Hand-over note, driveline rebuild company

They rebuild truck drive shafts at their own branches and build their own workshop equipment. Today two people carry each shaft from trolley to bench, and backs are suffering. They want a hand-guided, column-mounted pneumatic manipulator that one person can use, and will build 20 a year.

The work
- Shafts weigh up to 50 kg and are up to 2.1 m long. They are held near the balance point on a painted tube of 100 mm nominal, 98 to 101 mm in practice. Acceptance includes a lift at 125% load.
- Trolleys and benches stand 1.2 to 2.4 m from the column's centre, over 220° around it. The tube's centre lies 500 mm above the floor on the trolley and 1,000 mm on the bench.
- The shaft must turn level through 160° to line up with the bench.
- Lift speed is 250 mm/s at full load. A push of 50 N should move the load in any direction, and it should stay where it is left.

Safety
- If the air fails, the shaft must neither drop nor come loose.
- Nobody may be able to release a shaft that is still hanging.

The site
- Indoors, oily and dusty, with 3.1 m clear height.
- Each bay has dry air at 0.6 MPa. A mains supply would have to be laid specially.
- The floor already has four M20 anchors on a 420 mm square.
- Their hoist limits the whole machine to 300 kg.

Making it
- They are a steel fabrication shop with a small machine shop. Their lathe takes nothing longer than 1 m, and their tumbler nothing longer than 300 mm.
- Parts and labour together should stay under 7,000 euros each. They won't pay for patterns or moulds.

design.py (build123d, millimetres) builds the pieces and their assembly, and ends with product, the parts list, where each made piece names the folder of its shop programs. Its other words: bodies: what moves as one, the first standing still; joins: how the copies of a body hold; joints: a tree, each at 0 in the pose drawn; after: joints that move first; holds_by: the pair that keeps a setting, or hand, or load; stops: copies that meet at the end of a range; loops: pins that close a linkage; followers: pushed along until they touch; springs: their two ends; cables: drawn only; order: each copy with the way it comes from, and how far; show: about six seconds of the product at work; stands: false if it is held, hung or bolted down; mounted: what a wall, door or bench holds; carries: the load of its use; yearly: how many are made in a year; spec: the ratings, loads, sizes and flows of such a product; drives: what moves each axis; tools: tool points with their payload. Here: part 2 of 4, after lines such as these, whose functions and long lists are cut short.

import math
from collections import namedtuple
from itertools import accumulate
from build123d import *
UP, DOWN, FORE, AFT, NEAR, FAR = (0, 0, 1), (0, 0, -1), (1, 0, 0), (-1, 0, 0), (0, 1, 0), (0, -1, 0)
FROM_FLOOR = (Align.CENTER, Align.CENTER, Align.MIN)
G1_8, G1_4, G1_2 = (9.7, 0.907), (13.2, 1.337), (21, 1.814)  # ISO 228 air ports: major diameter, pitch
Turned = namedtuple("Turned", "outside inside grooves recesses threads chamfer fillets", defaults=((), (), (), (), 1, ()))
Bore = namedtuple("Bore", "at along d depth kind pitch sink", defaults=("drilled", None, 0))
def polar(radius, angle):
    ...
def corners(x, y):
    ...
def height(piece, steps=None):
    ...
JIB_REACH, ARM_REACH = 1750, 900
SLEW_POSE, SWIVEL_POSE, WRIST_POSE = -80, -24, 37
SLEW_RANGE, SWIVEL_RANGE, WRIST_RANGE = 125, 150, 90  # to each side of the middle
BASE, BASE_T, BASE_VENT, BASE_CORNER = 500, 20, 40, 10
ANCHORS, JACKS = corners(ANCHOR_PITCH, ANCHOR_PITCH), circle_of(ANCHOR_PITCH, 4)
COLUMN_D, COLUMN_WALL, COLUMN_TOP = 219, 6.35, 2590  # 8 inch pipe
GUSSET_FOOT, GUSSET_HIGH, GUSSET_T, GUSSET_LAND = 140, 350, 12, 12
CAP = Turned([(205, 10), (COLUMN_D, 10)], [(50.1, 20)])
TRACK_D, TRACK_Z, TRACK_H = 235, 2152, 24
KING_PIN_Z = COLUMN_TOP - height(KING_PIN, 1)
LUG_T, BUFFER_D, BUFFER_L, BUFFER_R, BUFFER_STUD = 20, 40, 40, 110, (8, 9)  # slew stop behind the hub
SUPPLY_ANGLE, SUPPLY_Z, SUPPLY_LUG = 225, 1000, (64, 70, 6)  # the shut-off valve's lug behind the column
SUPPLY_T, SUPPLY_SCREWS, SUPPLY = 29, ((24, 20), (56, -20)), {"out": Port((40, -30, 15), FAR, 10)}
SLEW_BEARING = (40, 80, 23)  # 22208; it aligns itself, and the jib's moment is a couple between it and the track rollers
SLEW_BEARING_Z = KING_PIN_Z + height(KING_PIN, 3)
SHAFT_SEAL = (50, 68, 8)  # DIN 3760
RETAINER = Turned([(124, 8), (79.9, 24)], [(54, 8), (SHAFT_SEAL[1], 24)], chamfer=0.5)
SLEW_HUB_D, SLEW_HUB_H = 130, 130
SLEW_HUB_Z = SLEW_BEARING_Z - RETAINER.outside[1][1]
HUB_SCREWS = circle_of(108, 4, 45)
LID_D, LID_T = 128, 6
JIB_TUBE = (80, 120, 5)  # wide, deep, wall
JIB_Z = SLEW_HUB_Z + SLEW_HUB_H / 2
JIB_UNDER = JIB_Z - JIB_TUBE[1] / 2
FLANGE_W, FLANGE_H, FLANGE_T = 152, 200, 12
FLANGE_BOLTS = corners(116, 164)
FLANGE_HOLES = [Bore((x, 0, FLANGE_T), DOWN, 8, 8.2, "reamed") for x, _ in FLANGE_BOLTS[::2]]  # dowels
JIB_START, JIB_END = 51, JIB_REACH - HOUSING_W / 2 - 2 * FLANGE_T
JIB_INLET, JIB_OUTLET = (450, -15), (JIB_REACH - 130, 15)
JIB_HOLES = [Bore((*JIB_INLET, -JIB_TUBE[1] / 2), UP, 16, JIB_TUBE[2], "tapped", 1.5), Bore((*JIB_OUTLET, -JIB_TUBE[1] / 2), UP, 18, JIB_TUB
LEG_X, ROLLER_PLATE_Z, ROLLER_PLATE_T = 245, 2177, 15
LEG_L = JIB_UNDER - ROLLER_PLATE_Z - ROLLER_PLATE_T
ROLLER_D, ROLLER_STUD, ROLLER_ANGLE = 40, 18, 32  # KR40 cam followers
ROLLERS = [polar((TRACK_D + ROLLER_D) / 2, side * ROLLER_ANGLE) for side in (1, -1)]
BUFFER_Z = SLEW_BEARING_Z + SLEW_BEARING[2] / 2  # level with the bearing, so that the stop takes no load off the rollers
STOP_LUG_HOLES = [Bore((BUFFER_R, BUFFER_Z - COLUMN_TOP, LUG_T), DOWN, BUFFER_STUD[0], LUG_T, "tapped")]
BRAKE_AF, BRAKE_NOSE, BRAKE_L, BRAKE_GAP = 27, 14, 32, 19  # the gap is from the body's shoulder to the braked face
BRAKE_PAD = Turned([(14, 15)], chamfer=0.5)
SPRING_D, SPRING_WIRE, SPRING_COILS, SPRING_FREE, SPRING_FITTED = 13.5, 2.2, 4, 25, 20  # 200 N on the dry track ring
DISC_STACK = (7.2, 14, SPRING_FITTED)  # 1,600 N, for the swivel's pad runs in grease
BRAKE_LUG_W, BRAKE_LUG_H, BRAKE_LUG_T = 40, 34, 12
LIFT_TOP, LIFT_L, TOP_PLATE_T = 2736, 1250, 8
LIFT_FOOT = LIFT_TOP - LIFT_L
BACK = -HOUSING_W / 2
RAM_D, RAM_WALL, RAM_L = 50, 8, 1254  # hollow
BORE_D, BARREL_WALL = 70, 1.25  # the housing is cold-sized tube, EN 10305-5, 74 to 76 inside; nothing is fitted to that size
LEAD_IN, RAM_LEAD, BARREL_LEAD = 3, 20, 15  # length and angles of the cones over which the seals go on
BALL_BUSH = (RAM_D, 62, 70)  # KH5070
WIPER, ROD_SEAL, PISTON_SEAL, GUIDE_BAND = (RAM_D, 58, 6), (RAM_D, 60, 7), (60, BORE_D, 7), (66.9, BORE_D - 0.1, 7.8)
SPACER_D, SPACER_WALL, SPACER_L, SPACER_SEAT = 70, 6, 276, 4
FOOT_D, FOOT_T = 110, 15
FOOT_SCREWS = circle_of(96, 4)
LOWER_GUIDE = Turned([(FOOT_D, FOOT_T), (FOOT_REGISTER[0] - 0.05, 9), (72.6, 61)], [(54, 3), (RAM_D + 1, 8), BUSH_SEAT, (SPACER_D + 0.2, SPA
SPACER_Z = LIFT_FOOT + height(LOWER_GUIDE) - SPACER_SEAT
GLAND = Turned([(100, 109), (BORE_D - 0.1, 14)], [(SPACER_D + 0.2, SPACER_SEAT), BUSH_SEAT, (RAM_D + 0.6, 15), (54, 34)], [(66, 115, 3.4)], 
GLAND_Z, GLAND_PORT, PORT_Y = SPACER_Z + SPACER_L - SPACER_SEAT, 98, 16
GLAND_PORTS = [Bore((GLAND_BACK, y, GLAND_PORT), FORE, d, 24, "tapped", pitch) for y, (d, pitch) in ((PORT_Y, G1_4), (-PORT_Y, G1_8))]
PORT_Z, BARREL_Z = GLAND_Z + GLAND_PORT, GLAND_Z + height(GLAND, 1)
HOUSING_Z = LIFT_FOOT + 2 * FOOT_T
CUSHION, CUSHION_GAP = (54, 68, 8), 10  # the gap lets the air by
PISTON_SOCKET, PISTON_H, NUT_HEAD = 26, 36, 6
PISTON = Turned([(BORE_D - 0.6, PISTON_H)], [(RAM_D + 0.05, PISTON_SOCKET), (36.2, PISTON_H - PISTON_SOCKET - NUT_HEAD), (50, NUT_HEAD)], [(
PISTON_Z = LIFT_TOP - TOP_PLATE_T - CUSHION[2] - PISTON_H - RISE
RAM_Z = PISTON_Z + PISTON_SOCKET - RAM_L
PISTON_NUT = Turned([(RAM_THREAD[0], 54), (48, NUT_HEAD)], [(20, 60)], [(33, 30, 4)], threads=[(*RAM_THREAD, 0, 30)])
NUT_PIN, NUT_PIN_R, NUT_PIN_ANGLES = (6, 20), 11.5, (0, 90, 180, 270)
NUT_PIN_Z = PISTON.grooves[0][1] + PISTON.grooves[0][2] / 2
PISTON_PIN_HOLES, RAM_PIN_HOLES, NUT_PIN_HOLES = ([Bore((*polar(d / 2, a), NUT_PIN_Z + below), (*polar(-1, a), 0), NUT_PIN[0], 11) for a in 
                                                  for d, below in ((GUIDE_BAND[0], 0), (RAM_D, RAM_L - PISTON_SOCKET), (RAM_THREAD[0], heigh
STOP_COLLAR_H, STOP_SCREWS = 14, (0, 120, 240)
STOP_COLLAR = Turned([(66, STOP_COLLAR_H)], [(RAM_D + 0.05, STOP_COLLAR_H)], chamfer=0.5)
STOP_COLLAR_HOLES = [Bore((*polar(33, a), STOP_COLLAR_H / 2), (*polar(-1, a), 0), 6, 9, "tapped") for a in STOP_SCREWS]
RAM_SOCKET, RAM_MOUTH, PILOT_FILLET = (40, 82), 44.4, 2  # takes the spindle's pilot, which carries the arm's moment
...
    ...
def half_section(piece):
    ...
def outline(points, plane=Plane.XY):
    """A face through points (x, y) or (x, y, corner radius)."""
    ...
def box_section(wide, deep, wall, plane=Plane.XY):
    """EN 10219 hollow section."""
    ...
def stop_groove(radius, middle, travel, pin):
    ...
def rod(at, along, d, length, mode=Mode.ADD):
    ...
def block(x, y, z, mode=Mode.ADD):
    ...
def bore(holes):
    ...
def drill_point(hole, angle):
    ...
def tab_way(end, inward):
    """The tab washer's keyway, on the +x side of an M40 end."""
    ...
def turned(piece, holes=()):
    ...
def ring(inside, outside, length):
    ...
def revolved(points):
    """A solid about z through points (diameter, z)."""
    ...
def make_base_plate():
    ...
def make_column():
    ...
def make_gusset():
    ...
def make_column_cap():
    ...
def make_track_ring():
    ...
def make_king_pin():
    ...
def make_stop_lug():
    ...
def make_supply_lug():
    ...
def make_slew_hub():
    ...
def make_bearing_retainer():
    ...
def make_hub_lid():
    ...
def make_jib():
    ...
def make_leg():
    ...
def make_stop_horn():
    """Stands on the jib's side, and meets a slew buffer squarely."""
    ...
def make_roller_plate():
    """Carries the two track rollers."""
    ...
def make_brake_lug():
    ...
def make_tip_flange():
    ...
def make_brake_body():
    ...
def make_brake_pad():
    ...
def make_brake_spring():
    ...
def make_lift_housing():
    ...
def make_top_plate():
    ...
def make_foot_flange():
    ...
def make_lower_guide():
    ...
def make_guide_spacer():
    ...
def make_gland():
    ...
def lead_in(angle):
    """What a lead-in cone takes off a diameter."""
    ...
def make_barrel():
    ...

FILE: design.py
def make_stroke_cushion():
    with BuildPart() as cushion:
        with BuildSketch():
            Circle(CUSHION[1] / 2)
            Circle(CUSHION[0] / 2, mode=Mode.SUBTRACT)
            Rectangle(CUSHION[1], CUSHION_GAP, align=(Align.MIN, Align.CENTER), mode=Mode.SUBTRACT)
        extrude(amount=CUSHION[2])
    return cushion.part


def make_ram():
    core = RAM_D / 2 - RAM_WALL
    with BuildPart() as ram:
        revolve(outline([(core, 0), (RAM_D / 2, 0), (RAM_D / 2, RAM_L - LEAD_IN), ((RAM_D - lead_in(RAM_LEAD)) / 2, RAM_L), (core, RAM_L)], Plane.XZ), Axis.Z)
        bore([RAM_DRILLED, Bore((0, 0, 0), UP, *RAM_SOCKET), RAM_COUNTERBORE, *RAM_HOLES, *RAM_PIN_HOLES, *RAM_DIMPLES])
        for hole in (RAM_DRILLED, RAM_COUNTERBORE, *RAM_DIMPLES):
            drill_point(hole, 118)
    return ram.part


def make_piston():
    return turned(PISTON, PISTON_PIN_HOLES)


def make_piston_nut():
    """Holds the piston on the ram, and slides on the key bar so that the ram can't turn."""
    with BuildPart() as nut:
        revolve(half_section(PISTON_NUT), Axis.Z)
        Box(KEY + KEY_PLAY, KEY + KEY_PLAY, height(PISTON_NUT), align=FROM_FLOOR, mode=Mode.SUBTRACT)
        bore(NUT_PIN_HOLES)
    return nut.part


def make_stop_collar():
    return turned(STOP_COLLAR, STOP_COLLAR_HOLES)


def make_key_bar():
    with BuildPart() as bar:
        Box(KEY, KEY, KEY_L, align=FROM_FLOOR)
        revolve(outline([(d / 2, z) for d, z in [(0, 0), *KEY_TIP, (KEY_TIP[1][0], KEY_L), (0, KEY_L)]], Plane.XZ), Axis.Z, mode=Mode.INTERSECT)
    return bar.part


def make_key_flange():
    with BuildPart() as flange:
        with BuildSketch():
            Circle(KEY_FLANGE_D / 2)
            Rectangle(KEY + 0.3, KEY + 0.3, mode=Mode.SUBTRACT)
            with Locations(*KEY_SETTINGS):
                Circle(6.6 / 2, mode=Mode.SUBTRACT)
        extrude(amount=KEY_FLANGE_T)
    return flange.part


def make_valve_plate():
    with BuildPart() as plate:
        extrude(outline(VALVE_PLATE_OUTLINE), SHEET_T, UP)
        with Locations(*[(y, z - VALVE_PLATE_Z) for y, z in VALVE_PLATE_SCREWS]):
            Hole(6.6 / 2)
        with Locations((FILTER_AT[0], FILTER_AT[1] - VALVE_PLATE_Z)):
            Hole(11 / 2)
        bore(VALVE_PLATE_HOLES)
    return plate.part


# ================================================================ Swivel and arm
def make_spindle():
    with BuildPart() as spindle:
        revolve(half_section(SPINDLE), Axis.Z)
        drill_point(Bore((0, 0, 0), UP, *SPINDLE.inside[0]), 140)
        block((-SPINDLE_FLATS / 2, SPINDLE_FLATS / 2), (-SPINDLE_HEAD, SPINDLE_HEAD), (0, height(SPINDLE)), Mode.INTERSECT)
        tab_way(0, 1)
        bore([*SPINDLE_HOLES, HOSE_SPOT_FACE, HOSE_HOLE])
    return spindle.part


def make_swivel_collar():
    """Takes the stop's torque from its finger to the spindle's flats."""
    with BuildSketch() as seat:
        Circle((SPINDLE_HEAD + COLLAR_PLAY) / 2)
        Rectangle(SPINDLE_FLATS + COLLAR_PLAY, COLLAR_D, mode=Mode.INTERSECT)
    with BuildPart() as collar:
        with BuildSketch():
            Circle(COLLAR_D / 2)
            with PolarLocations(FINGER_L / 2, 1, FINGER_ANGLE):
                RectangleRounded(FINGER_L, FINGER_W, 5)
            add(seat.sketch, mode=Mode.SUBTRACT)
        extrude(amount=COLLAR_H)
        bore(COLLAR_HOLES)
    return collar.part


def make_swivel_lug():
    with BuildPart() as lug:
        with BuildSketch():
            with Locations((SWIVEL_STOP_R / 2, 0)):
                SlotCenterToCenter(SWIVEL_STOP_R, SWIVEL_LUG_W)
            Circle(ARM_HUB_D / 2, mode=Mode.SUBTRACT)
        extrude(amount=LUG_T)
        bore(SWIVEL_LUG_HOLES)
    return lug.part


def make_seal_sleeve():
    return turned(SLEEVE)


def make_brake_drum():
    return turned(DRUM)


def make_arm_hub():
    return turned(ARM_HUB, ARM_HUB_HOLES)


def make_arm():
    with BuildPart() as arm:
        extrude(box_section(*ARM_TUBE, Plane.YZ.offset(ARM_START)), ARM_END - ARM_START)
        Hole(ARM_HUB_D / 2)
        with BuildSketch(Plane.XZ):
            with Locations(*[(x, 0) for x in HAND_HOLES_X]):
                SlotOverall(*HAND_HOLE)
        extrude(amount=ARM_TUBE[0], mode=Mode.SUBTRACT)
        for wide, way in ((LEG_HOLE, NEAR), (HANDLE_SCREW_HOLE, FAR)):
            with BuildSketch(Plane.XZ):
                with Locations((HANDLE_X[1], 0)):
                    SlotCenterToCenter(HANDLE_SLOT, wide)
            extrude(amount=ARM_TUBE[0], dir=way, mode=Mode.SUBTRACT)
        bore(ARM_HOLES)
    return arm.part


def make_arm_cover():
    long, high, thick = COVER
    with BuildPart() as cover:
        with BuildSketch():
            RectangleRounded(long, high, 8)
            with Locations(*[(x, 0) for x in COVER_SCREWS]):
                Circle(5.5 / 2, mode=Mode.SUBTRACT)
        extrude(amount=thick)
    return cover.part


def nose_spigot():
    wide, deep, wall = ARM_TUBE
    return wide - 2 * wall - 0.6, deep - 2 * wall - 0.6, wall + 1


def make_arm_nose():
    wide = ARM_TUBE[0]
    with BuildPart() as nose:
        extrude(outline(NOSE_OUTLINE, Plane.XZ), wide / 2, both=True)
        with BuildSketch(Plane.XY.offset(NOSE_UNDER)):
            Circle(wide / 2)
            Rectangle(NOSE_L, wide, align=(Align.MAX, Align.CENTER))
        extrude(amount=ARM_TUBE[1], mode=Mode.INTERSECT)
        with BuildSketch(Plane.YZ.offset(-NOSE_L)):
            with Locations((0, ARM_Z - NOSE_Z)):
                RectangleRounded(*nose_spigot())
        extrude(amount=-NOSE_SPIGOT)
        bore(NOSE_HOLES)
    return nose.part


def make_handle():
    left, right = HANDLE_X
    with BuildPart() as handle:
        with BuildLine():
            FilletPolyline((left, HANDLE_FOOT), (left, HANDLE_Y), (right, HANDLE_Y), (right, HANDLE_FOOT), radius=HANDLE_BEND)
        with BuildSketch(Plane((left, HANDLE_FOOT, 0), z_dir=NEAR)):
            Circle(HANDLE_D / 2)
        sweep()
        bore(HANDLE_HOLES)
    return handle.part


def make_control_bracket():
    (left, right), (toe, toe_wide), under = BRACKET_X, BRACKET_TOE, -ARM_TUBE[1] / 2
    middle, back = (left + right) / 2, BRACKET_Y - SHEET_T
    with BuildPart() as bracket:
        extrude(outline([(toe, under - SHEET_T), (BRACKET_Y, under - SHEET_T, BRACKET_BEND + SHEET_T), (BRACKET_Y, BRACKET_TOP), (back, BRACKET_TOP), (back, under, BRACKET_BEND), (toe, under)], Plane.YZ.offset(left)), right - left, FORE)
        for edge, toe_end in ((left, middle - toe_wide / 2), (right, middle + toe_wide / 2)):
            extrude(outline([(edge, toe), (toe_end, toe), (edge, BRACKET_TAPER)], Plane.XY.offset(under)), SHEET_T, DOWN, mode=Mode.SUBTRACT)
        bore([Bore((x, y, under), DOWN, 5.5, SHEET_T) for x, y in BRACKET_SCREWS])
        bore(BRACKET_HOLES)
    return bracket.part


# ================================================================ Clamp
def make_wrist_pin():
    with BuildPart() as pin:
        with BuildSketch():
            RegularPolygon(WRIST_AF / 2, 6, major_radius=False)
        extrude(amount=height(WRIST_PIN))
        revolve(half_section(WRIST_PIN), Axis.Z, mode=Mode.INTERSECT)
        bore(WRIST_PIN_HOLES)
    return pin.part


def make_clamp_head():
    with BuildPart() as head:
        block((-PLATE_GAP / 2, PLATE_GAP / 2), (-HEAD_W / 2, HEAD_W / 2), (-HEAD_H, 0))
        extrude(stop_groove(WRIST_STOP_R, 180, WRIST_RANGE, WRIST_STOP_D), WRIST_GROOVE_DEEP, DOWN, mode=Mode.SUBTRACT)
        block((-PLATE_GAP / 2, PLATE_GAP / 2), (-HOSE_SLOT[0] / 2, HOSE_SLOT[0] / 2), (-HEAD_H, HOSE_SLOT[1] - HEAD_H), Mode.SUBTRACT)
        bore(HEAD_HOLES)
    return head.part


def plate_blank():
    with BuildSketch() as blank:
        add(outline(PLATE_OUTLINE + [(-y, z, radius) for y, z, radius in PLATE_OUTLINE[::-1]]))
        Circle(PLATE_ARCH, mode=Mode.SUBTRACT)
        with Locations(*PLATE_SCREWS):
            Circle(8.4 / 2, mode=Mode.SUBTRACT)
    return blank.sketch


def make_clamp_plate():
    with BuildPart() as plate:
        extrude(plate_blank(), PLATE_T, UP)
        with BuildSketch():
            with Locations((0, CLAMP_HOSE_Z)):
                Circle(HOSE_BUSH[1] / 2)
            with Locations((EAR[0], EAR[1] + GRIP_STROKE / 2)):
                SlotCenterToCenter(GRIP_STROKE, LINK_PIN_D + 2, rotation=90)  # for the trip pin
        extrude(amount=PLATE_T, mode=Mode.SUBTRACT)
        bore(PLATE_HOLES)
    return plate.part


def make_port_plate():
    with BuildPart() as plate:
        extrude(plate_blank(), PLATE_T, UP)
        with BuildSketch():
            with Locations((0, PORT_WINDOW_Z)):
                RectangleRounded(*PORT_WINDOW)
        extrude(amount=PLATE_T, mode=Mode.SUBTRACT)
        bore(PORT_PLATE_HOLES)
    return plate.part


def make_saddle():
    half = SADDLE_W / 2
    with BuildPart() as saddle:
        extrude(outline([(-half, 0), (half, 0), (half, SADDLE_TOP, 4), (-half, SADDLE_TOP, 4)]), SADDLE_T, UP)
        Hole(TUBE_D / 2 + SADDLE_PLAY)
        fillet(saddle.edges().filter_by(Axis.Z).group_by(Axis.Y)[0], 2)
        bore(SADDLE_HOLES)
    return saddle.part


def make_jaw():
    with BuildPart() as jaw:
        extrude(outline(JAW_OUTLINE), JAW_T, UP)
        bore(JAW_HOLES)
    return jaw.part


def make_toggle_link():
    with BuildPart() as link:
        with BuildSketch():
            with Locations((LINK_L / 2, 0)):
                SlotCenterToCenter(LINK_L, LINK_W)
        extrude(amount=LINK_T)
        bore(LINK_HOLES)
    return link.part


def make_crosshead():
    gap, ear, r = CROSS_GAP / 2, JAW_T / 2, CROSS_FILLET
    with BuildPart() as cross:
        Box(CROSS_BAR, CROSS_L, CROSS_BAR, align=FROM_FLOOR)
        extrude(outline([(-gap, CROSS_BASE, r), (gap, CROSS_BASE, r), (gap, CROSS_BAR), (-gap, CROSS_BAR)], Plane.YZ.offset(-CROSS_BAR / 2)), CROSS_BAR, FORE, mode=Mode.SUBTRACT)
        for side in (-1, 1):
            extrude(outline([(side * ear, CROSS_BASE, r), (side * CROSS_BAR, CROSS_BASE), (side * CROSS_BAR, CROSS_BAR), (side * ear, CROSS_BAR)], Plane.XZ.offset(CROSS_L / 2)), CROSS_L, NEAR, mode=Mode.SUBTRACT)
        bore(CROSS_HOLES)
    return cross.part


def make_link_pin():
    return turned(LINK_PIN)


def make_trip_pin():
    return turned(TRIP_PIN)


def make_pivot_pin():
    return turned(PIVOT_PIN)


def make_pivot_spacer():
    return turned(PIVOT_SPACER)


def make_tie_bar():
    return turned(TIE_BAR, TIE_BAR_HOLES)


def make_jaw_shoe():
    (upper, upper_lip), (lower, lower_lip) = VEE
    vee = [(upper_lip, SHOE_TOP), on_vee(upper, upper_lip), on_vee(upper, SHOE_FLOOR), on_vee(lower, SHOE_FLOOR), on_vee(lower, lower_lip), (lower_lip, SHOE_BOTTOM)]
    with BuildPart() as shoe:
        extrude(outline([(SHOE_WING, SHOE_BOTTOM), (SHOE_WING, SHOE_TOP), *vee], Plane.YZ), SHOE_L / 2, both=True)
        block((-SHOE_BOSS / 2, SHOE_BOSS / 2), (SHOE_WING, SHOE_BACK), (SHOE_BOTTOM, SHOE_TOP))
        bore(SHOE_SEATS + SHOE_HOLES + SHOE_PAD_HOLES)
    return shoe.part


def make_jaw_pad():
    with BuildPart() as pad:
        with BuildSketch():
            RectangleRounded(SHOE_L, PAD_W, 3)
        extrude(amount=PAD_T)
        bore(PAD_HOLES)
    return pad.part


# ================================================================ Bought: fasteners
def hexagon(across, low, high):
    with BuildSketch(Plane.XY.offset(low)) as sketch:
        RegularPolygon(across / 2, 6, major_radius=False)
    return Solid.extrude(sketch.sketch.face(), (0, 0, high - low))


def shank(d, length):
    return revolved([(0, 0), (d, 0), (d, 0.6 - length), (d - 1.2, -length), (0, -length)])


def make_cap_screw(d, length):
    head, key = {4: (7, 3), 5: (8.5, 4), 6: (10, 5)}[d]
    with BuildPart() as screw:
        add([shank(d, length), revolved([(0, 0), (head, 0), (head, 0.9 * d), (0.9 * head, d), (0, d)])])
        add(hexagon(key, 0.45 * d, d), mode=Mode.SUBTRACT)
    return screw.part


def make_button_screw(d, length):
    head, high, key = {5: (9.5, 2.75, 3), 6: (10.5, 3.3, 4), 8: (14, 4.4, 5)}[d]
    with BuildPart() as screw:
        add([shank(d, length), revolved([(0, 0), (head, 0), (head, 0.15 * high), (0.9 * head, 0.4 * high), (0.7 * head, 0.75 * high), (0.45 * head, high), (0, high)])])
        add(hexagon(key, 0.35 * high, high), mode=Mode.SUBTRACT)
    return screw.part


def make_sunk_screw(d, length):
    head, key = {4: (9, 2.5), 6: (13.4, 4), 10: (22.4, 6)}[d]
    with BuildPart() as screw:
        add([shank(d, length), revolved([(0, 0), (head, 0), (0, -head / 2)])])
        add(hexagon(key, -0.44 * d, 0), mode=Mode.SUBTRACT)
    return screw.part


def make_shoe_bolt():
    """The shoulder's end lies on z = 0."""
    d, length, thread_d, thread_l = SHOE_BOLT
    with BuildPart() as bolt:
        add([shank(thread_d, thread_l), revolved([(0, 0), (d - 0.04, 0), (d - 0.04, length), (18, length), (18, length + 8), (16, length + 9), (0, length + 9)])])
        add(hexagon(6, length + 4, length + 9), mode=Mode.SUBTRACT)
    return bolt.part


def make_set_screw(d, length):
    with BuildPart() as screw:
        add(shank(d, length))
        add(hexagon(d / 2, -0.6 * d, 0), mode=Mode.SUBTRACT)
    return screw.part


def make_hex_bolt(d, length):
    across, high = {6: (10, 4), 12: (18, 7.5)}[d]
    with BuildPart() as bolt:
        add([shank(d, length), hexagon(across, 0, high)])
    return bolt.part


def make_nut(d, across, high, collar=0):
    with BuildPart() as nut:
        add(hexagon(across, 0, high))
        if collar:
            rod((0, 0, high), UP, 0.9 * across, collar)
        Hole(d / 2)
    return nut.part


def make_dowel(d, length):
    return turned(Turned([(d, length)], chamfer=d / 10))


def make_rivet_nut():
    d, length = RIVET_NUT  # the bulge that it throws up behind the wall is left off
    return revolved([(5, 0), (RIVET_HEAD, 0), (d, (d - RIVET_HEAD) / 2), (d, -length), (5, -length)])


def make_e_clip():
    with BuildPart() as clip:
        add(ring(6, 12, 0.7))
        block((0, 6), (-2.6, 2.6), (0, 0.7), Mode.SUBTRACT)
    return clip.part

def make_locknut():
    with BuildPart() as nut:
        add(revolved([(40, 0), (50, 0), (58, 2.3), (58, LOCKNUT_T), (40, LOCKNUT_T)]))
        with PolarLocations(29, 4):
            Box(5, 6, 2 * LOCKNUT_T, mode=Mode.SUBTRACT)
    return nut.part


def make_tab_washer():
    with BuildPart() as washer:
        with BuildSketch():
            Circle(25)
            with PolarLocations(27, 13):
                Rectangle(8, 6)
            Circle(20.1, mode=Mode.SUBTRACT)
            with Locations((20, 0)):
                Rectangle(4.6, 6)
        extrude(amount=TAB_WASHER_T)
    return washer.part


def make_grease_nipple():
    with BuildPart() as nipple:
        add([shank(6, 5), hexagon(7, 0, 3), revolved([(0, 3), (4.5, 3), (4.5, 5), (6.5, 7), (4, 9.5), (0, 9.5)])])
    return nipple.part


def make_slew_buffer():
    with BuildPart() as buffer:
        Cylinder(BUFFER_D / 2, BUFFER_L, align=FROM_FLOOR)
        add(shank(*BUFFER_STUD))
    return buffer.part


# ================================================================ Bought: bearings and seals
def make_slew_bearing(inner):
    d, outside, wide = SLEW_BEARING
    race = [(58, 1), (64, wide / 2), (58, wide - 1)]
    if inner:
        return revolved([(d, 1), (d + 2, 0), (50, 0), (50, 1), *race, (50, wide - 1), (50, wide), (d + 2, wide), (d, wide - 1)])
    return revolved([(outside, 1), (outside - 2, 0), (69, 0), (69, 1), *[(x + 0.1, z) for x, z in race], (69, wide - 1), (69, wide), (outside - 2, wide), (outside, wide - 1)])


def make_taper_bearing(cone):
    """The cup's back face lies on z = 0."""
    d, outside, wide = TAPER_BEARING
    if cone:
        return revolved([(d, 1), (d + 2, 0), (48, 0), (55.4, 1), (62.9, TAPER_CUP), (62.9, 17), (52, 17), (52, wide), (d + 2, wide), (d, wide - 1)])
    return revolved([(55, 0), (outside - 2, 0), (outside, 1), (outside, TAPER_CUP), (63, TAPER_CUP)])


def make_track_roller(stud):
    if stud:
        return revolved([(0, 36), (ROLLER_STUD - 2, 36), (ROLLER_STUD, 35), (ROLLER_STUD, 0), (31, 0), (31, -2.8), (22, -2.8), (22, -18.8), (31, -18.8), (31, -21.6), (0, -21.6)])
    return revolved([(31.4, -0.8), (ROLLER_D - 2, -0.8), (ROLLER_D, -1.8), (ROLLER_D, -19.8), (ROLLER_D - 2, -20.8), (31.4, -20.8), (31.4, -18.7), (22.1, -18.7), (22.1, -2.9), (31.4, -2.9)])


def make_bush(inside, outside, length, chamfer=0.3):
    return turned(Turned([(outside, length)], [(inside + 0.04, length)], chamfer=chamfer))


def make_wrist_bush():
    (d, outside, length), (flange, thick) = WRIST_BUSH, WRIST_FLANGE
    return turned(Turned([(outside, length - thick), (flange, thick)], [(d, length)], chamfer=0.6))


def make_lip_seal(inside, outside, high):
    """U-section, open toward +z, with its lips as wide as they stand free."""
    lip, flare = (outside - inside) / 3, 1
    return revolved([(inside, 0.6), (inside + 1.2, 0), (outside - 1.2, 0), (outside, 0.6), (outside + flare, high), (outside - lip, high), (outside - lip, high / 2), (inside + lip, high / 2), (inside + lip, high), (inside - flare, high)])


def make_guide_band():
    with BuildPart() as band:
        add(ring(*GUIDE_BAND))
        block((0, BORE_D), (-1, 1), (0, GUIDE_BAND[2]), Mode.SUBTRACT)
    return band.part


def make_o_ring(inside, cord):
    with BuildPart() as seal:
        Torus((inside + cord) / 2, cord / 2)
    return seal.part


def make_hose_bush(inside, hole, length):
    return revolved([(inside, -length), (hole, -length), (hole, 0), (hole + 3, 0), (hole + 3, 1.5), (inside + 1.5, 1.5), (inside, 0.7)])


def make_grommet(inside, hole, wall):
    return revolved([(inside, -1.5), (hole + 4, -1.5), (hole + 4, 0), (hole, 0), (hole, wall), (hole + 2, wall), (hole, wall + 1.5), (inside, wall + 1.5)])


# ================================================================ Bought: air units
def fittings(unit):
    for port in unit.values():
        rod(port.at, port.along, port.tube + 5, FITTING_L)
    for port in unit.values():
        rod(Vector(port.at) + Vector(port.along) * FITTING_L / 2, port.along, port.tube + 0.1, FITTING_L / 2, Mode.SUBTRACT)


def front_screw_holes(screws):
    for y, z in screws:
        rod((FRONT_UNIT_T, y, z), AFT, 4.5, FRONT_UNIT_T, Mode.SUBTRACT)
        rod((FRONT_UNIT_T, y, z), AFT, 7.5, SHEET_T, Mode.SUBTRACT)


def make_supply_valve():
    x, y, z = SUPPLY["out"].at
    with BuildPart() as valve:
        block((x - 21, x + 21), (y, -y), (0, SUPPLY_T))
        chamfer(valve.edges().filter_by(Axis.Z), 2)
        rod((x, 0, SUPPLY_T), UP, 30, 10)
        block((x - 5, x + 5), (-20, 20), (SUPPLY_T + 10, SUPPLY_T + 26))  # handle, with an eye for the padlock
        rod((x - 5, 12, SUPPLY_T + 18), FORE, 7, 10, Mode.SUBTRACT)
        rod((x, -y, z), FAR, G1_2[0], 14, Mode.SUBTRACT)
        fittings(SUPPLY)
        bore([Bore((*at, 0), UP, 5.5, SUPPLY_T) for at in SUPPLY_SCREWS])
    return valve.part


def make_hose_gland():
    with BuildPart() as gland:
        add([shank(16, 8), hexagon(19, 0, 4), revolved([(0, 4), (19, 4), (19, 17), (14, 22), (0, 22)])])
        Hole(10 / 2)
    return gland.part


def make_supply_splitter():
    with BuildPart() as unit:
        block((-24, 0), (-34, 68), (-12, 12))
        fillet(unit.edges().filter_by(Axis.X), 3)
        fittings(SPLITTER)
        bore([Bore((0, y, 0), AFT, 5.5, 24) for y, _ in SPLITTER_SCREWS])
    return unit.part


def make_tube_clip():
    with BuildPart() as clip:
        block((-4, 0), (BACK_SCREW_Y - 7, 40), (-6, 6))
        block((-19, 0), (39, MAIN_LINE + 7), (-6, 6))
        bore([Bore((0, BACK_SCREW_Y, 0), AFT, 5.5, 4), Bore((LINE_X, PILOT_LINE, 6), DOWN, 6.4, 12), Bore((LINE_X, MAIN_LINE, 6), DOWN, 8.4, 12)])
    return clip.part


def make_filter_regulator():
    with BuildPart() as unit:
        block((0, FRONT_UNIT_T), (-15, 15), (-15, 15))
        chamfer(unit.edges().filter_by(Axis.Y), 1)
        rod((20, 0, 15), UP, 20, 8)
        rod((20, 0, 23), UP, 24, 16)  # knob
        rod((20, 0, -15), DOWN, 28, 46)  # bowl
        rod((20, 0, -61), DOWN, 9, 10)  # drain
        rod((20, -15, 0), FAR, 14, 17)
        fittings(FILTER)
        front_screw_holes(FILTER_SCREWS)
        rod((0, 0, 0), FORE, G1_8[0], 10, Mode.SUBTRACT)
    return unit.part


def make_pilot_manifold():
    with BuildPart() as unit:
        block((-14, 0), (-20, 32), (-8, 8))
        rod((0, 0, 0), FORE, G1_8[0], 11)
        add(hexagon(8, 14, 18).moved(facing((0, 0, 0), AFT)))
        fittings(MANIFOLD)
    return unit.part


def make_balance_regulator():
    with BuildPart() as unit:
        block((0, FRONT_UNIT_T), (-20, 20), (0, 50))
        chamfer(unit.edges().filter_by(Axis.Z), 2)
        rod((20, 0, 50), UP, 38, 12)
        rod((20, 0, 62), UP, 26, 8)
        rod((20, -40, 14), NEAR, 14, 20)
        fittings(BALANCER)
        front_screw_holes(BALANCER_SCREWS)
        rod(GAUGE_PORT, FAR, G1_8[0], 10, Mode.SUBTRACT)
        rod(INLET_PORT, FAR, G1_4[0], 9, Mode.SUBTRACT)
        rod(EXHAUST_PORT, UP, G1_8[0], 7, Mode.SUBTRACT)
    return unit.part


def make_inlet_throttle():
    with BuildPart() as throttle:
        rod((0, -7, 0), NEAR, G1_4[0], 7)
        rod((0, 0, 0), NEAR, 17, 21)
        add(hexagon(11, 21, 25).moved(facing((0, 0, 0), NEAR)))  # locknut
        rod((0, 25, 0), NEAR, 6, 8)  # needle
        fittings(THROTTLE)
    return throttle.part


def make_exhaust_throttle():
    with BuildPart() as throttle:
        add([shank(G1_8[0], 5.5), hexagon(13, 0, 4), revolved([(0, 4), (12, 4), (12, 12), (0, 12)]), hexagon(7, 12, 15)])
        rod((0, 0, 15), UP, 4, 5)  # needle
    return throttle.part


def make_pressure_gauge():
    with BuildPart() as gauge:
        rod((0, -7, 0), NEAR, G1_8[0], 7)
        block((-6, 6), (0, 24), (-6, 6))
        rod((0, 18, 6), UP, 9, 36)
        rod((-9, 18, 55), FORE, 32, 18)
        rod((9, 18, 55), AFT, 28, 2, Mode.SUBTRACT)
    return gauge.part


def make_preset_regulator():
    with BuildPart() as unit:
        block((-REAR_UNIT_T, 0), (0, 40), (-14, 14))
        rod((-REAR_UNIT_T / 2, 40, 0), NEAR, 16, 12)
        rod((-REAR_UNIT_T / 2, 52, 0), NEAR, 20, 16)  # knob
        fittings(PRESET)
        bore([Bore((0, y, z), AFT, 4.5, REAR_UNIT_T) for y, z in PRESET_SCREWS])
    return unit.part


def make_selector_valve():
    with BuildPart() as unit:
        block((-REAR_UNIT_T, 0), (0, 46), (-24, 24))
        fittings(SELECTOR)
        bore([Bore((0, y, z), AFT, 4.5, REAR_UNIT_T) for y, z in SELECTOR_SCREWS])
    return unit.part


def make_burst_valve():
    with BuildPart() as valve:
        rod((0, 0, 0), FORE, G1_4[0], 8)
        rod((0, 0, 0), AFT, 17, 6)  # neck and sealing ring
        add(hexagon(19, 6, BURST_L).moved(facing((0, 0, 0), AFT)))
        rod((8, 0, 0), AFT, 7, BURST_L + 8, Mode.SUBTRACT)
        rod((-BURST_L, 0, 0), FORE, G1_4[0], 10, Mode.SUBTRACT)
    return valve.part


def make_set_down_valve():
    with BuildPart() as valve:
        rod((0, 0, 0), FORE, G1_8[0], 7)
        rod((0, 0, 0), AFT, 14, 6)  # neck and sealing ring
        rod((-6, 0, 0), AFT, 24, 32)
        add(hexagon(17, 38, 44).moved(facing((0, 0, 0), AFT)))
        rod((-44, 0, 0), AFT, 8, 8)  # sets the threshold
        fittings(SET_DOWN)
    return valve.part


def make_lock_valve():
    with BuildPart() as valve:
        rod((0, 0, 0), FORE, G1_4[0], 8)
        rod((0, 0, 0), AFT, 16, 6)
        rod((-6, 0, 0), AFT, 24, 38)
        add(hexagon(17, 44, 50).moved(facing((0, 0, 0), AFT)))
        rod((-50, 0, 0), AFT, 8, 5)  # button that lets trapped air out
        fittings(LOCK)
        rod((8, 0, 0), AFT, 7, 47, Mode.SUBTRACT)
        rod((LOCK["in"].at[0], 0, 0), NEAR, 6, 20, Mode.SUBTRACT)
    return valve.part


def make_silencer():
    with BuildPart() as silencer:
        add([shank(G1_8[0], 6), hexagon(13, 0, 4), revolved([(0, 4), (11, 4), (7, 6.5), (0, 6.5)])])
    return silencer.part


def elbows(unit):
    """Fittings that stand on a control's top and point at the arm."""
    for port in unit.values():
        rod((*port.at[:2], 0), UP, 10, port.at[2] + 5)
    fittings(unit)


def make_hand_valve():
    with BuildPart() as valve:
        block((0, 110), (0, CONTROL_T), (-22, 22))
        chamfer(valve.edges().filter_by(Axis.Y), 2)
        elbows(HAND_VALVE)
        rod(LEVER_AT, UP, 8.1, 8, Mode.SUBTRACT)
        rod(Vector(LEVER_AT) + Vector(0, 0, 4), UP, 14.2, 4.2, Mode.SUBTRACT)
        bore([Bore((x, 0, z), NEAR, 4.5, CONTROL_T) for x, z in HAND_VALVE_SCREWS])
        bore([Bore((x, CONTROL_T, z), FAR, 7.5, SHEET_T) for x, z in HAND_VALVE_SCREWS])
    return valve.part


def make_valve_lever():
    with BuildPart() as lever:
        rod((0, 0, 4), UP, 14, 4)
        rod((0, 0, 4), DOWN, 8, 5)
        rod((0, 0, -1), DOWN, 20, 22)
        stem = Vector(LEVER_GRIP) - Vector(0, 0, -14)
        rod((0, 0, -14), tuple(stem.normalized()), 8, stem.length)
        rod(Vector(LEVER_GRIP) + Vector(6, 0, 0), AFT, 14, 66)
    return lever.part


def shrouded_button(at):
    rod(at, NEAR, 20, 8)
    rod(at, NEAR, 17, 8, Mode.SUBTRACT)
    rod(at, NEAR, 15, 5)


def make_unload_valve():
    with BuildPart() as valve:
        block((0, 62), (0, UNLOAD_T), (-11, 11))
        chamfer(valve.edges().filter_by(Axis.Y), 2)
        shrouded_button((22, UNLOAD_T, 0))
        fittings(UNLOAD)
        bore([Bore((x, UNLOAD_T, 0), FAR, d, depth) for x in UNLOAD_SCREWS for d, depth in ((5.5, UNLOAD_T), (9, 4))])
    return valve.part


def make_button_valves():
    with BuildPart() as unit:
        block((0, 55), (0, CONTROL_T), (-27, 27))
        chamfer(unit.edges().filter_by(Axis.Y), 3)
        shrouded_button((27, CONTROL_T, 14))  # RUN
        shrouded_button((27, CONTROL_T, -14))  # GRIP
        elbows(BUTTONS)
        bore([Bore((x, 0, z), NEAR, 4.5, CONTROL_T) for x, z in BUTTONS_SCREWS])
        bore([Bore((x, CONTROL_T, z), FAR, 7.5, SHEET_T) for x, z in BUTTONS_SCREWS])
    return unit.part


def make_clamp_cylinder():
    half = CYLINDER_W / 2
    with BuildPart() as body:
        block((-half, half), (-half, half), (-CYLINDER_L, 0))
        fillet(body.edges().filter_by(Axis.Z), 4)
        rod((0, 0, -8), DOWN, CYLINDER_BORE, GRIP_STROKE + 10, Mode.SUBTRACT)
        rod((0, 0, -8), DOWN, CYLINDER_ROD + 0.1, CYLINDER_L, Mode.SUBTRACT)
        bore([Bore((x, y, -CYLINDER_L), UP, d, depth) for x, y in CYLINDER_SCREWS for d, depth in ((6.6, CYLINDER_L), (11, CYLINDER_SINK))])
        bore([Bore((-half, 0, z), FORE, G1_8[0], 6.5) for z in CYLINDER_PORTS])
    return body.part


def make_clamp_rod():
    end = -CYLINDER_L - ROD_OUT
    with BuildPart() as piston:
        rod((0, 0, -8 - GRIP_STROKE), DOWN, CYLINDER_BORE - 0.1, 10)
        rod((0, 0, end), UP, CYLINDER_ROD, -end - 8 - GRIP_STROKE)
        rod((0, 0, end), UP, 10, 16, Mode.SUBTRACT)
    return piston.part


def make_check_valve():
    with BuildPart() as valve:
        block((-19, -1), (-15, 15), (CYLINDER_PORTS[1] - 9, -1))
        for z in CYLINDER_PORTS:
            rod((0, 0, z), FORE, G1_8[0], 5.5)
            rod((0, 0, z), AFT, 14, 1)  # sealing ring
            add(hexagon(12, 19, 23).moved(facing((0, 0, z), AFT)))
        fittings(CHECK)
    return valve.part


def make_tube_valve():
    x, _, top = TUBE_VALVE["in"].at
    with BuildPart() as valve:
        block((0, TUBE_VALVE_T), (-11, 11), (TUBE_D / 2 + 10, top))
        rod((x, 0, TUBE_D / 2), UP, 6, 10)  # the plunger, as the tube presses it in; it is drawn fast
        fittings(TUBE_VALVE)
        bore([Bore((0, 0, z), FORE, 4.5, TUBE_VALVE_T) for z in TUBE_VALVE_SCREWS])
    return valve.part


def make_toggle_valve():
    with BuildPart() as valve:
        block((0, TOGGLE_VALVE_T), (-18, 4), (5, 44))
        for cheek in ((0, 3), (11, 14)):
            block(cheek, (-4, 4), (-4, 5))
        rod((0, 0, 0), FORE, 3, 14)
        fittings(TOGGLE_VALVE)
        bore([Bore((TOGGLE_VALVE_T, y, z), AFT, d, depth) for y, z in TOGGLE_VALVE_SCREWS for d, depth in ((4.5, TOGGLE_VALVE_T), (7.5, 8))])
    return valve.part


def make_roller_lever():
    """The trip pin turns it aside in the last 3 mm of the stroke, as the toggle goes past centre."""
    roller = Vector(EAR) + Vector(polar((LINK_PIN_D + TRIP_ROLLER_D) / 2, -45)) - Vector(TOGGLE_VALVE_AT)
    with BuildPart() as lever:
        with BuildSketch(Plane.YZ.offset(3.1)):
            Circle(3.5)
            SlotCenterPoint(roller / 2, roller, 3)
            with Locations(roller):
                Circle(TRIP_ROLLER_D / 2)
            Circle(3.1 / 2, mode=Mode.SUBTRACT)
        extrude(amount=7.8)
    return lever.part


def make_drive_shaft():
    """The workpiece: a coupling shaft with its centre bearing and end yoke on one end, and a universal joint on the other."""
    near, far, carrier = SHAFT_NEAR, SHAFT_FAR, SHAFT_CARRIER
    with BuildPart() as shaft:
        body = [(0, far + 130), (110, far + 130), (112, far + 330), (TUBE_D, far + 350), (TUBE_D, carrier - 150), (104, carrier - 140), (104, carrier - 100), (150, carrier - 90), (158, carrier - 60), (130, carrier - 50), (130, carrier - 30),
                (176, carrier - 30), (180, carrier), (176, carrier + 30), (160, carrier + 30), (150, carrier + 16), (124, carrier + 16), (116, carrier + 40), (90, carrier + 40), (74, carrier + 50), (74, near - 40), (0, near - 40)]
        add(revolved(body).moved(facing((0, 0, 0), FORE)))
        with Locations(facing((carrier, 0, 0), FORE) * Rot(0, 0, -65)):  # the bearing's carrier and its two ears
            with Locations((-62, 0, 0)):
                Box(26, 170, 36)
            with Locations((-62, 86, 0), (-62, -86, 0)):
                Cylinder(17, 36)
                Cylinder(6, 36, mode=Mode.SUBTRACT)
        with Locations(facing((near, 0, 0), FORE) * Rot(0, 0, -5)):  # half-round end yoke
            with Locations((0, 0, -48)):
                Box(76, 140, 24)
            with Locations((0, 62, -22), (0, -62, -22)):
                Box(60, 28, 44)
            with Locations(*[(x, y, -22) for x, y in corners(68, 126)]):
                Cylinder(15, 44)
            with Locations((0, 0, -30)):
                Cylinder(24, 20)
            with Locations(*[(x, y, 0) for x, y in corners(68, 126)]):
                Hole(5, 20)
            Cylinder(19, 170, rotation=(90, 0, 0), mode=Mode.SUBTRACT)
        for z in (-1, 1):  # tube yoke
            block((far + 50, far + 150), (-36, 36), sorted((z * 30, z * 56)))
            rod((far + 50, 0, z * 30), (0, 0, z), 76, 34)
        rod((far + 50, 0, -72), UP, 44, 144)  # cross
        rod((far + 50, -80, 0), NEAR, 50, 160)
        rod((far, 0, 0), FORE, 120, 30)
    return shaft.part


# ================================================================ Places
JIB = Rot(0, 0, SLEW_POSE)
LIFT = JIB * Pos(JIB_REACH, 0, 0)
SWIVEL = LIFT * Rot(0, 0, SWIVEL_POSE)
ARM = SWIVEL * Pos(0, 0, ARM_Z)
NOSE = SWIVEL * Pos(ARM_REACH, 0, NOSE_Z)
CLAMP = SWIVEL * Pos(ARM_REACH, 0, TUBE_Z) * Rot(0, 0, WRIST_POSE)
SIDES = [CLAMP, CLAMP * Rot(0, 0, 180)]
FLIP = Rot(180, 0, 0)
STOP_LUG = JIB * Rot(0, 0, 180) * facing((0, LUG_T / 2, COLUMN_TOP), FAR, FORE)
SUPPLY_LUG_PLACE = JIB * Rot(0, 0, SUPPLY_ANGLE) * facing((COLUMN_D / 2, SUPPLY_LUG[2] / 2, SUPPLY_Z), FAR, FORE)
FLANGES = [JIB * facing((x, 0, LIFT_TOP - FLANGE_H / 2), *ways) for x, ways in ((JIB_END, (FORE, NEAR)), (JIB_END + 2 * FLANGE_T, (AFT, FAR)))]
BRAKE_Z = ROLLER_PLATE_Z - BRAKE_LUG_H / 2
BRAKES = [JIB * facing((TRACK_D / 2 + BRAKE_GAP, 0, BRAKE_Z), FORE, NEAR), SWIVEL * facing((-BRAKE_SEAT, 0, ARM_HUB_Z + ARM_HUB_H / 2), AFT, NEAR)]
TAPERS = [LIFT * Pos(0, 0, ARM_HUB_Z + ARM_HUB_H - ARM_HUB_SEAT), LIFT * Pos(0, 0, ARM_HUB_Z + ARM_HUB_SEAT) * FLIP]
LOCKNUTS = [Pos(0, 0, SLEW_BEARING_Z + SLEW_BEARING[2]), LIFT * Pos(0, 0, SLEEVE_Z) * FLIP]
SWIVEL_LUG = SWIVEL * Rot(0, 0, FINGER_ANGLE + 180) * Pos(0, 0, ARM_HUB_Z + ARM_HUB_H - LUG_T)
PLATE_OUT = PLATE_GAP / 2 + PLATE_T
FILTER_PLACE, BALANCER_PLACE = (LIFT * Pos(BACK, *at) for at in (FILTER_AT, BALANCER_AT))
MANIFOLD_PLACE, SELECTOR_PLACE, *PRESET_PLACES = (LIFT * Pos(BACK - SHEET_T, *at) for at in (FILTER_AT, SELECTOR_AT, *PRESETS_AT))
SUPPLY_PLACE, SPLITTER_PLACE, THROTTLE_PLACE = SUPPLY_LUG_PLACE * Pos(0, 0, SUPPLY_LUG[2]), LIFT * Pos(BACK, 0, SPLITTER_Z), BALANCER_PLACE * Pos(INLET_PORT)
BURST_PLACE, SET_DOWN_PLACE = (LIFT * Pos(0, 0, GLAND_Z) * Pos(port.at) for port in GLAND_PORTS)
LOCK_PLACE = BURST_PLACE * Pos(-BURST_L, 0, 0)
COVERS = [ARM * facing((x, -ARM_TUBE[0] / 2, 0), FAR, FORE) for x in HAND_HOLES_X]
RIVET_NUTS = [place * facing(*hole[:2]) * FLIP for place, holes in ((LIFT * Pos(0, 0, HOUSING_Z), HOUSING_HOLES), (ARM, ARM_HOLES)) for hole in holes if hole.sink]
CHECK_PLACE, TUBE_VALVE_PLACE, TOGGLE_VALVE_PLACE = CLAMP * Pos(-CYLINDER_W / 2, 0, CYLINDER_TOP), CLAMP * Pos(PLATE_OUT + SADDLE_T, 0, 0), CLAMP * Pos(PLATE_OUT, *TOGGLE_VALVE_AT)
HOSE_BUSHES = [NOSE * facing(*NOSE_HOLES[1][:2]) * FLIP, CLAMP * facing((PLATE_OUT, 0, CLAMP_HOSE_Z), FORE)]
# Pins go in from the clamp's front.
PIVOTS, EARS, TAILS = ([CLAMP * facing((0, side * y, z), FORE) for side in (1, -1)] for y, z in (PIVOT, EAR, TAIL))
LINK_PINS = [EARS[0], TAILS[0], EARS[1], TAILS[1]]

if __name__ == "__main__":
    gusset, flange, cushion, saddle, jaw, link, shoe, pad = make_gusset(), make_tip_flange(), make_stroke_cushion(), make_saddle(), make_jaw(), make_toggle_link(), make_jaw_shoe(), make_jaw_pad()
    plate_screw, back_screw, unit_screw, piston_seal = make_button_screw(8, 20), make_button_screw(5, 16), make_cap_screw(4, 25), make_lip_seal(*PISTON_SEAL)
    shaft_seal, washer_12, link_bush, button_6, sensor_screw = make_lip_seal(*SHAFT_SEAL), ring(13, 24, 2.5), make_bush(*LINK_BUSH), make_button_screw(6, 16), make_cap_screw(4, 20)
    assembly = Compound(children=[
        Pos() * make_base_plate(),  # Base plate-1
        Pos(0, 0, BASE_T) * make_column(),  # Column-1
        *[Rot(0, 0, 45 + 90 * k) * facing((COLUMN_D / 2, GUSSET_T / 2, BASE_T), FAR, FORE) * gusset for k in range(4)],  # Gusset
        Pos(0, 0, COLUMN_TOP - height(CAP)) * make_column_cap(),  # Column cap-1
        Pos(0, 0, KING_PIN_Z) * make_king_pin(),  # King pin-1
        Pos(0, 0, TRACK_Z) * make_track_ring(),  # Track ring-1
        STOP_LUG * make_stop_lug(),  # Stop lug-1
        *[STOP_LUG * facing((*STOP_LUG_HOLES[0].at[:2], z), way) * make_slew_buffer() for z, way in ((LUG_T, UP), (0, DOWN))],  # Slew buffer
        SUPPLY_LUG_PLACE * make_supply_lug(),  # Supply lug-1
        SUPPLY_PLACE * make_supply_valve(),  # Supply valve-1
        *[SUPPLY_PLACE * Pos(x, y, SUPPLY_T) * make_cap_screw(5, 35) for x, y in SUPPLY_SCREWS],  # Supply screw
        *[Pos(x, y, BASE_T) * make_set_screw(16, BASE_T) for x, y in JACKS],  # Levelling screw
        Pos(0, 0, SLEW_BEARING_Z) * make_slew_bearing(True),  # Slew bearing inner-1
        Pos(0, 0, SLEW_BEARING_Z) * make_slew_bearing(False),  # Slew bearing outer-1
        *[place * make_tab_washer() for place in LOCKNUTS],  # Tab washer
        *[place * Pos(0, 0, TAB_WASHER_T) * make_locknut() for place in LOCKNUTS],  # Locknut

        JIB * Pos(0, 0, SLEW_HUB_Z) * make_slew_hub(),  # Slew hub-1
        JIB * Pos(0, 0, SLEW_HUB_Z - height(RETAINER, 1)) * make_bearing_retainer(),  # Bearing retainer-1
        Pos(0, 0, SLEW_HUB_Z) * shaft_seal,  # Shaft seal-1
        *[JIB * facing((x, y, SLEW_HUB_Z - height(RETAINER, 1)), DOWN) * make_sunk_screw(6, 20) for x, y in HUB_SCREWS],  # Retainer screw
        JIB * Pos(0, 0, SLEW_HUB_Z + SLEW_HUB_H) * make_hub_lid(),  # Hub lid-1
        *[JIB * Pos(x, y, SLEW_HUB_Z + SLEW_HUB_H + LID_T) * make_hex_bolt(6, 16) for x, y in HUB_SCREWS],  # Lid screw
        JIB * Pos(0, 0, SLEW_HUB_Z + SLEW_HUB_H + LID_T) * make_grease_nipple(),  # Grease nipple-1
        JIB * Pos(0, 0, JIB_Z) * make_jib(),  # Jib-1
        JIB * facing((*JIB_INLET, JIB_UNDER), DOWN) * make_hose_gland(),  # Hose gland-1
        JIB * Pos(*JIB_OUTLET, JIB_UNDER) * make_grommet(11, JIB_HOLES[1].d, JIB_TUBE[2]),  # Jib grommet-1
        *[JIB * Pos(0, 0, BUFFER_Z) * side * Pos(0, 0, -LUG_T / 2) * make_stop_horn() for side in (Pos(), FLIP)],  # Stop horn
        JIB * Pos(LEG_X, 0, JIB_UNDER - LEG_L) * make_leg(),  # Leg-1
        JIB * Pos(0, 0, ROLLER_PLATE_Z) * make_roller_plate(),  # Roller plate-1
        *[JIB * Pos(x, y, ROLLER_PLATE_Z) * make_track_roller(True) for x, y in ROLLERS],  # Roller stud
        *[JIB * Pos(x, y, ROLLER_PLATE_Z) * make_track_roller(False) for x, y in ROLLERS],  # Track roller
        *[JIB * Pos(x, y, ROLLER_PLATE_Z + ROLLER_PLATE_T) * ring(19, 34, 3) for x, y in ROLLERS],  # Roller washer
        *[JIB * Pos(x, y, ROLLER_PLATE_Z + ROLLER_PLATE_T + 3) * make_nut(ROLLER_STUD, 27, 15) for x, y in ROLLERS],  # Roller nut
        BRAKES[0] * Pos(0, 0, -BRAKE_LUG_T) * make_brake_lug(),  # Brake lug-1
        *[place * Pos(0, 0, -BRAKE_NOSE) * make_brake_body() for place in BRAKES],  # Brake body
        *[place * Pos(0, 0, -BRAKE_GAP) * make_brake_pad() for place in BRAKES],  # Brake pad
        BRAKES[0] * Pos(0, 0, height(BRAKE_PAD) - BRAKE_GAP) * make_brake_spring(),  # Brake spring-1
        BRAKES[1] * Pos(0, 0, height(BRAKE_PAD) - BRAKE_GAP) * ring(*DISC_STACK),  # Disc spring stack-1
        *[place * Pos(0, 0, height(BRAKE_PAD) - BRAKE_GAP + SPRING_FITTED + 25) * make_set_screw(16, 25) for place in BRAKES],  # Brake screw
        *[place * Pos(0, 0, BRAKE_L) * make_nut(16, 24, 8) for place in BRAKES],  # Brake nut
        *[place * flange for place in FLANGES],  # Tip flange
        *[FLANGES[0] * Pos(hole.at) * Pos(0, 0, -8) * make_dowel(8, 16) for hole in FLANGE_HOLES],  # Flange dowel
        *[FLANGES[0] * Pos(x, y, 2 * FLANGE_T + 2.5) * make_hex_bolt(12, 45) for x, y in FLANGE_BOLTS],  # Flange bolt
        *[FLANGES[0] * Pos(x, y, z) * washer_12 for z in (2 * FLANGE_T, -2.5) for x, y in FLANGE_BOLTS],  # Flange washer
        *[FLANGES[0] * facing((x, y, -2.5), DOWN) * make_nut(12, 18, 10.8, 3.6) for x, y in FLANGE_BOLTS],  # Flange nut

        LIFT * Pos(0, 0, HOUSING_Z) * make_lift_housing(),  # Lift housing-1
        LIFT * Pos(0, 0, LIFT_TOP - TOP_PLATE_T) * make_top_plate(),  # Top plate-1
        LIFT * Pos(0, 0, LIFT_FOOT + FOOT_T) * make_foot_flange(),  # Foot flange-1
        LIFT * Pos(0, 0, LIFT_FOOT) * make_lower_guide(),  # Lower guide-1
        *[LIFT * facing((x, y, LIFT_FOOT), DOWN) * make_cap_screw(6, 25) for x, y in FOOT_SCREWS],  # Guide screw
        LIFT * Pos(0, 0, LIFT_FOOT + sum(LOWER_GUIDE.recesses[0][1:])) * FLIP * make_lip_seal(*WIPER),  # Wiper-1
        *[LIFT * Pos(0, 0, z) * make_bush(*BALL_BUSH, 1) for z in (SPACER_Z - BALL_BUSH[2], SPACER_Z + SPACER_L)],  # Ball bush
        LIFT * Pos(0, 0, SPACER_Z) * make_guide_spacer(),  # Guide spacer-1
        LIFT * Pos(0, 0, GLAND_Z) * make_gland(),  # Gland-1
        LIFT * Pos(0, 0, GLAND_Z + GLAND.recesses[0][1]) * make_lip_seal(*ROD_SEAL),  # Rod seal-1
        LIFT * Pos(0, 0, GLAND_Z + GLAND.grooves[0][1] + GLAND.grooves[0][2] / 2) * make_o_ring(66, 2.5),  # Barrel O-ring-1
        LIFT * Pos(0, 0, BARREL_Z) * make_barrel(),  # Barrel-1

        *[LIFT * Pos(0, 0, z) * Rot(0, 0, 225) * cushion for z in (GLAND_Z + height(GLAND), PISTON_Z + PISTON_H)],  # Stroke cushion
        LIFT * Pos(0, 0, LIFT_TOP + KEY_FLANGE_T + KEY_PROUD - KEY_L) * make_key_bar(),  # Key bar-1
        LIFT * Pos(0, 0, LIFT_TOP) * make_key_flange(),  # Key flange-1
        *[LIFT * Pos(x, y, LIFT_TOP + KEY_FLANGE_T) * button_6 for x, y in KEY_SCREWS],  # Key screw
        LIFT * Pos(*VENT, LIFT_TOP) * make_silencer(),  # Silencer-1
        LIFT * Pos(0, 0, RAM_Z) * make_ram(),  # Ram-1
        LIFT * Pos(0, 0, PISTON_Z) * make_piston(),  # Piston-1
        LIFT * Pos(0, 0, PISTON_Z + PISTON_H - height(PISTON_NUT)) * make_piston_nut(),  # Piston nut-1
        *[LIFT * Rot(0, 0, a) * facing((NUT_PIN_R, 0, PISTON_Z + NUT_PIN_Z), FORE) * ring(3.6, *NUT_PIN) for a in NUT_PIN_ANGLES],  # Piston pin
        LIFT * Pos(0, 0, PISTON_Z + PISTON.grooves[0][1]) * make_guide_band(),  # Guide band-1
        LIFT * Pos(0, 0, PISTON_Z + sum(PISTON.grooves[1][1:])) * FLIP * piston_seal,  # Piston seal-1
        LIFT * Pos(0, 0, PISTON_Z + PISTON.grooves[2][1]) * piston_seal,  # Piston seal-2
        LIFT * Pos(0, 0, PISTON_Z + PISTON.recesses[0][1] + PISTON.recesses[0][2] / 2) * make_o_ring(49.5, 2.5),  # Piston O-ring-1
        LIFT * Pos(0, 0, PISTON_Z - STOP_COLLAR_H) * make_stop_collar(),  # Stop collar-1
        *[LIFT * Pos(0, 0, PISTON_Z - STOP_COLLAR_H) * facing(hole.at, hole.along) * FLIP * make_set_screw(6, 10) for hole in STOP_COLLAR_HOLES],  # Stop screw

        *[place * make_rivet_nut() for place in RIVET_NUTS],  # Rivet nut
        LIFT * facing((BACK - SHEET_T, 0, VALVE_PLATE_Z), FORE, NEAR) * make_valve_plate(),  # Valve plate-1
        *[LIFT * facing((BACK - SHEET_T, y, z), AFT) * button_6 for y, z in VALVE_PLATE_SCREWS],  # Valve plate screw
        FILTER_PLACE * make_filter_regulator(),  # Filter regulator-1
        MANIFOLD_PLACE * make_pilot_manifold(),  # Pilot manifold-1
        BALANCER_PLACE * make_balance_regulator(),  # Balance regulator-1
        BALANCER_PLACE * Pos(GAUGE_PORT) * make_pressure_gauge(),  # Pressure gauge-1
        THROTTLE_PLACE * make_inlet_throttle(),  # Inlet throttle-1
        BALANCER_PLACE * facing(EXHAUST_PORT, DOWN) * make_exhaust_throttle(),  # Exhaust throttle-1
        *[place * make_preset_regulator() for place in PRESET_PLACES],  # Preset regulator
        SELECTOR_PLACE * make_selector_valve(),  # Selector valve-1
        *[LIFT * facing((BACK + FRONT_UNIT_T - SHEET_T, y, z), FORE) * make_cap_screw(4, 40) for y, z in FRONT_SCREWS],  # Front unit screw
        *[LIFT * facing((BACK - SHEET_T - REAR_UNIT_T, y, z), AFT) * unit_screw for y, z in REAR_SCREWS],  # Rear unit screw
        SET_DOWN_PLACE * make_set_down_valve(),  # Set-down valve-1
        BURST_PLACE * make_burst_valve(),  # Burst valve-1
        LOCK_PLACE * make_lock_valve(),  # Lock valve-1
        SPLITTER_PLACE * make_supply_splitter(),  # Supply splitter-1
        *[LIFT * facing((BACK - 24, y, z), AFT) * make_cap_screw(5, 35) for y, z in SPLITTER_SCREWS],  # Splitter screw
        *[LIFT * Pos(BACK, 0, z) * make_tube_clip() for z in CLIP_Z],  # Tube clip
        *[LIFT * facing((BACK - 4, y, z), AFT) * back_screw for y, z in CLIP_SCREWS],  # Clip screw

        LIFT * Pos(0, 0, SPINDLE_Z) * make_spindle(),  # Spindle-1
        LIFT * Pos(0, 0, COLLAR_Z) * make_swivel_collar(),  # Swivel collar-1
        *[LIFT * Pos(0, 0, SPINDLE_Z) * facing(hole.at, hole.along) * Pos(0, 0, hole.depth - COLLAR_SCREW_L) * FLIP * make_set_screw(6, COLLAR_SCREW_L) for hole in SPINDLE_HOLES[:2]],  # Collar screw
        LIFT * facing((0, -SPINDLE_PIN[1] / 2, RAM_Z + SPINDLE_PIN_Z), NEAR) * ring(5, *SPINDLE_PIN),  # Spindle pin-1
        *[place * make_taper_bearing(True) for place in TAPERS],  # Swivel bearing cone
        *[place * make_taper_bearing(False) for place in TAPERS],  # Swivel bearing cup
        *[place * Pos(0, 0, ARM_HUB_SEAT) * FLIP * shaft_seal for place in TAPERS],  # Shaft seal
        LIFT * Pos(0, 0, SLEEVE_Z) * make_seal_sleeve(),  # Seal sleeve-1
        LIFT * Pos(0, 0, ARM_HUB_Z + ARM_HUB_SEAT) * make_brake_drum(),  # Brake drum-1
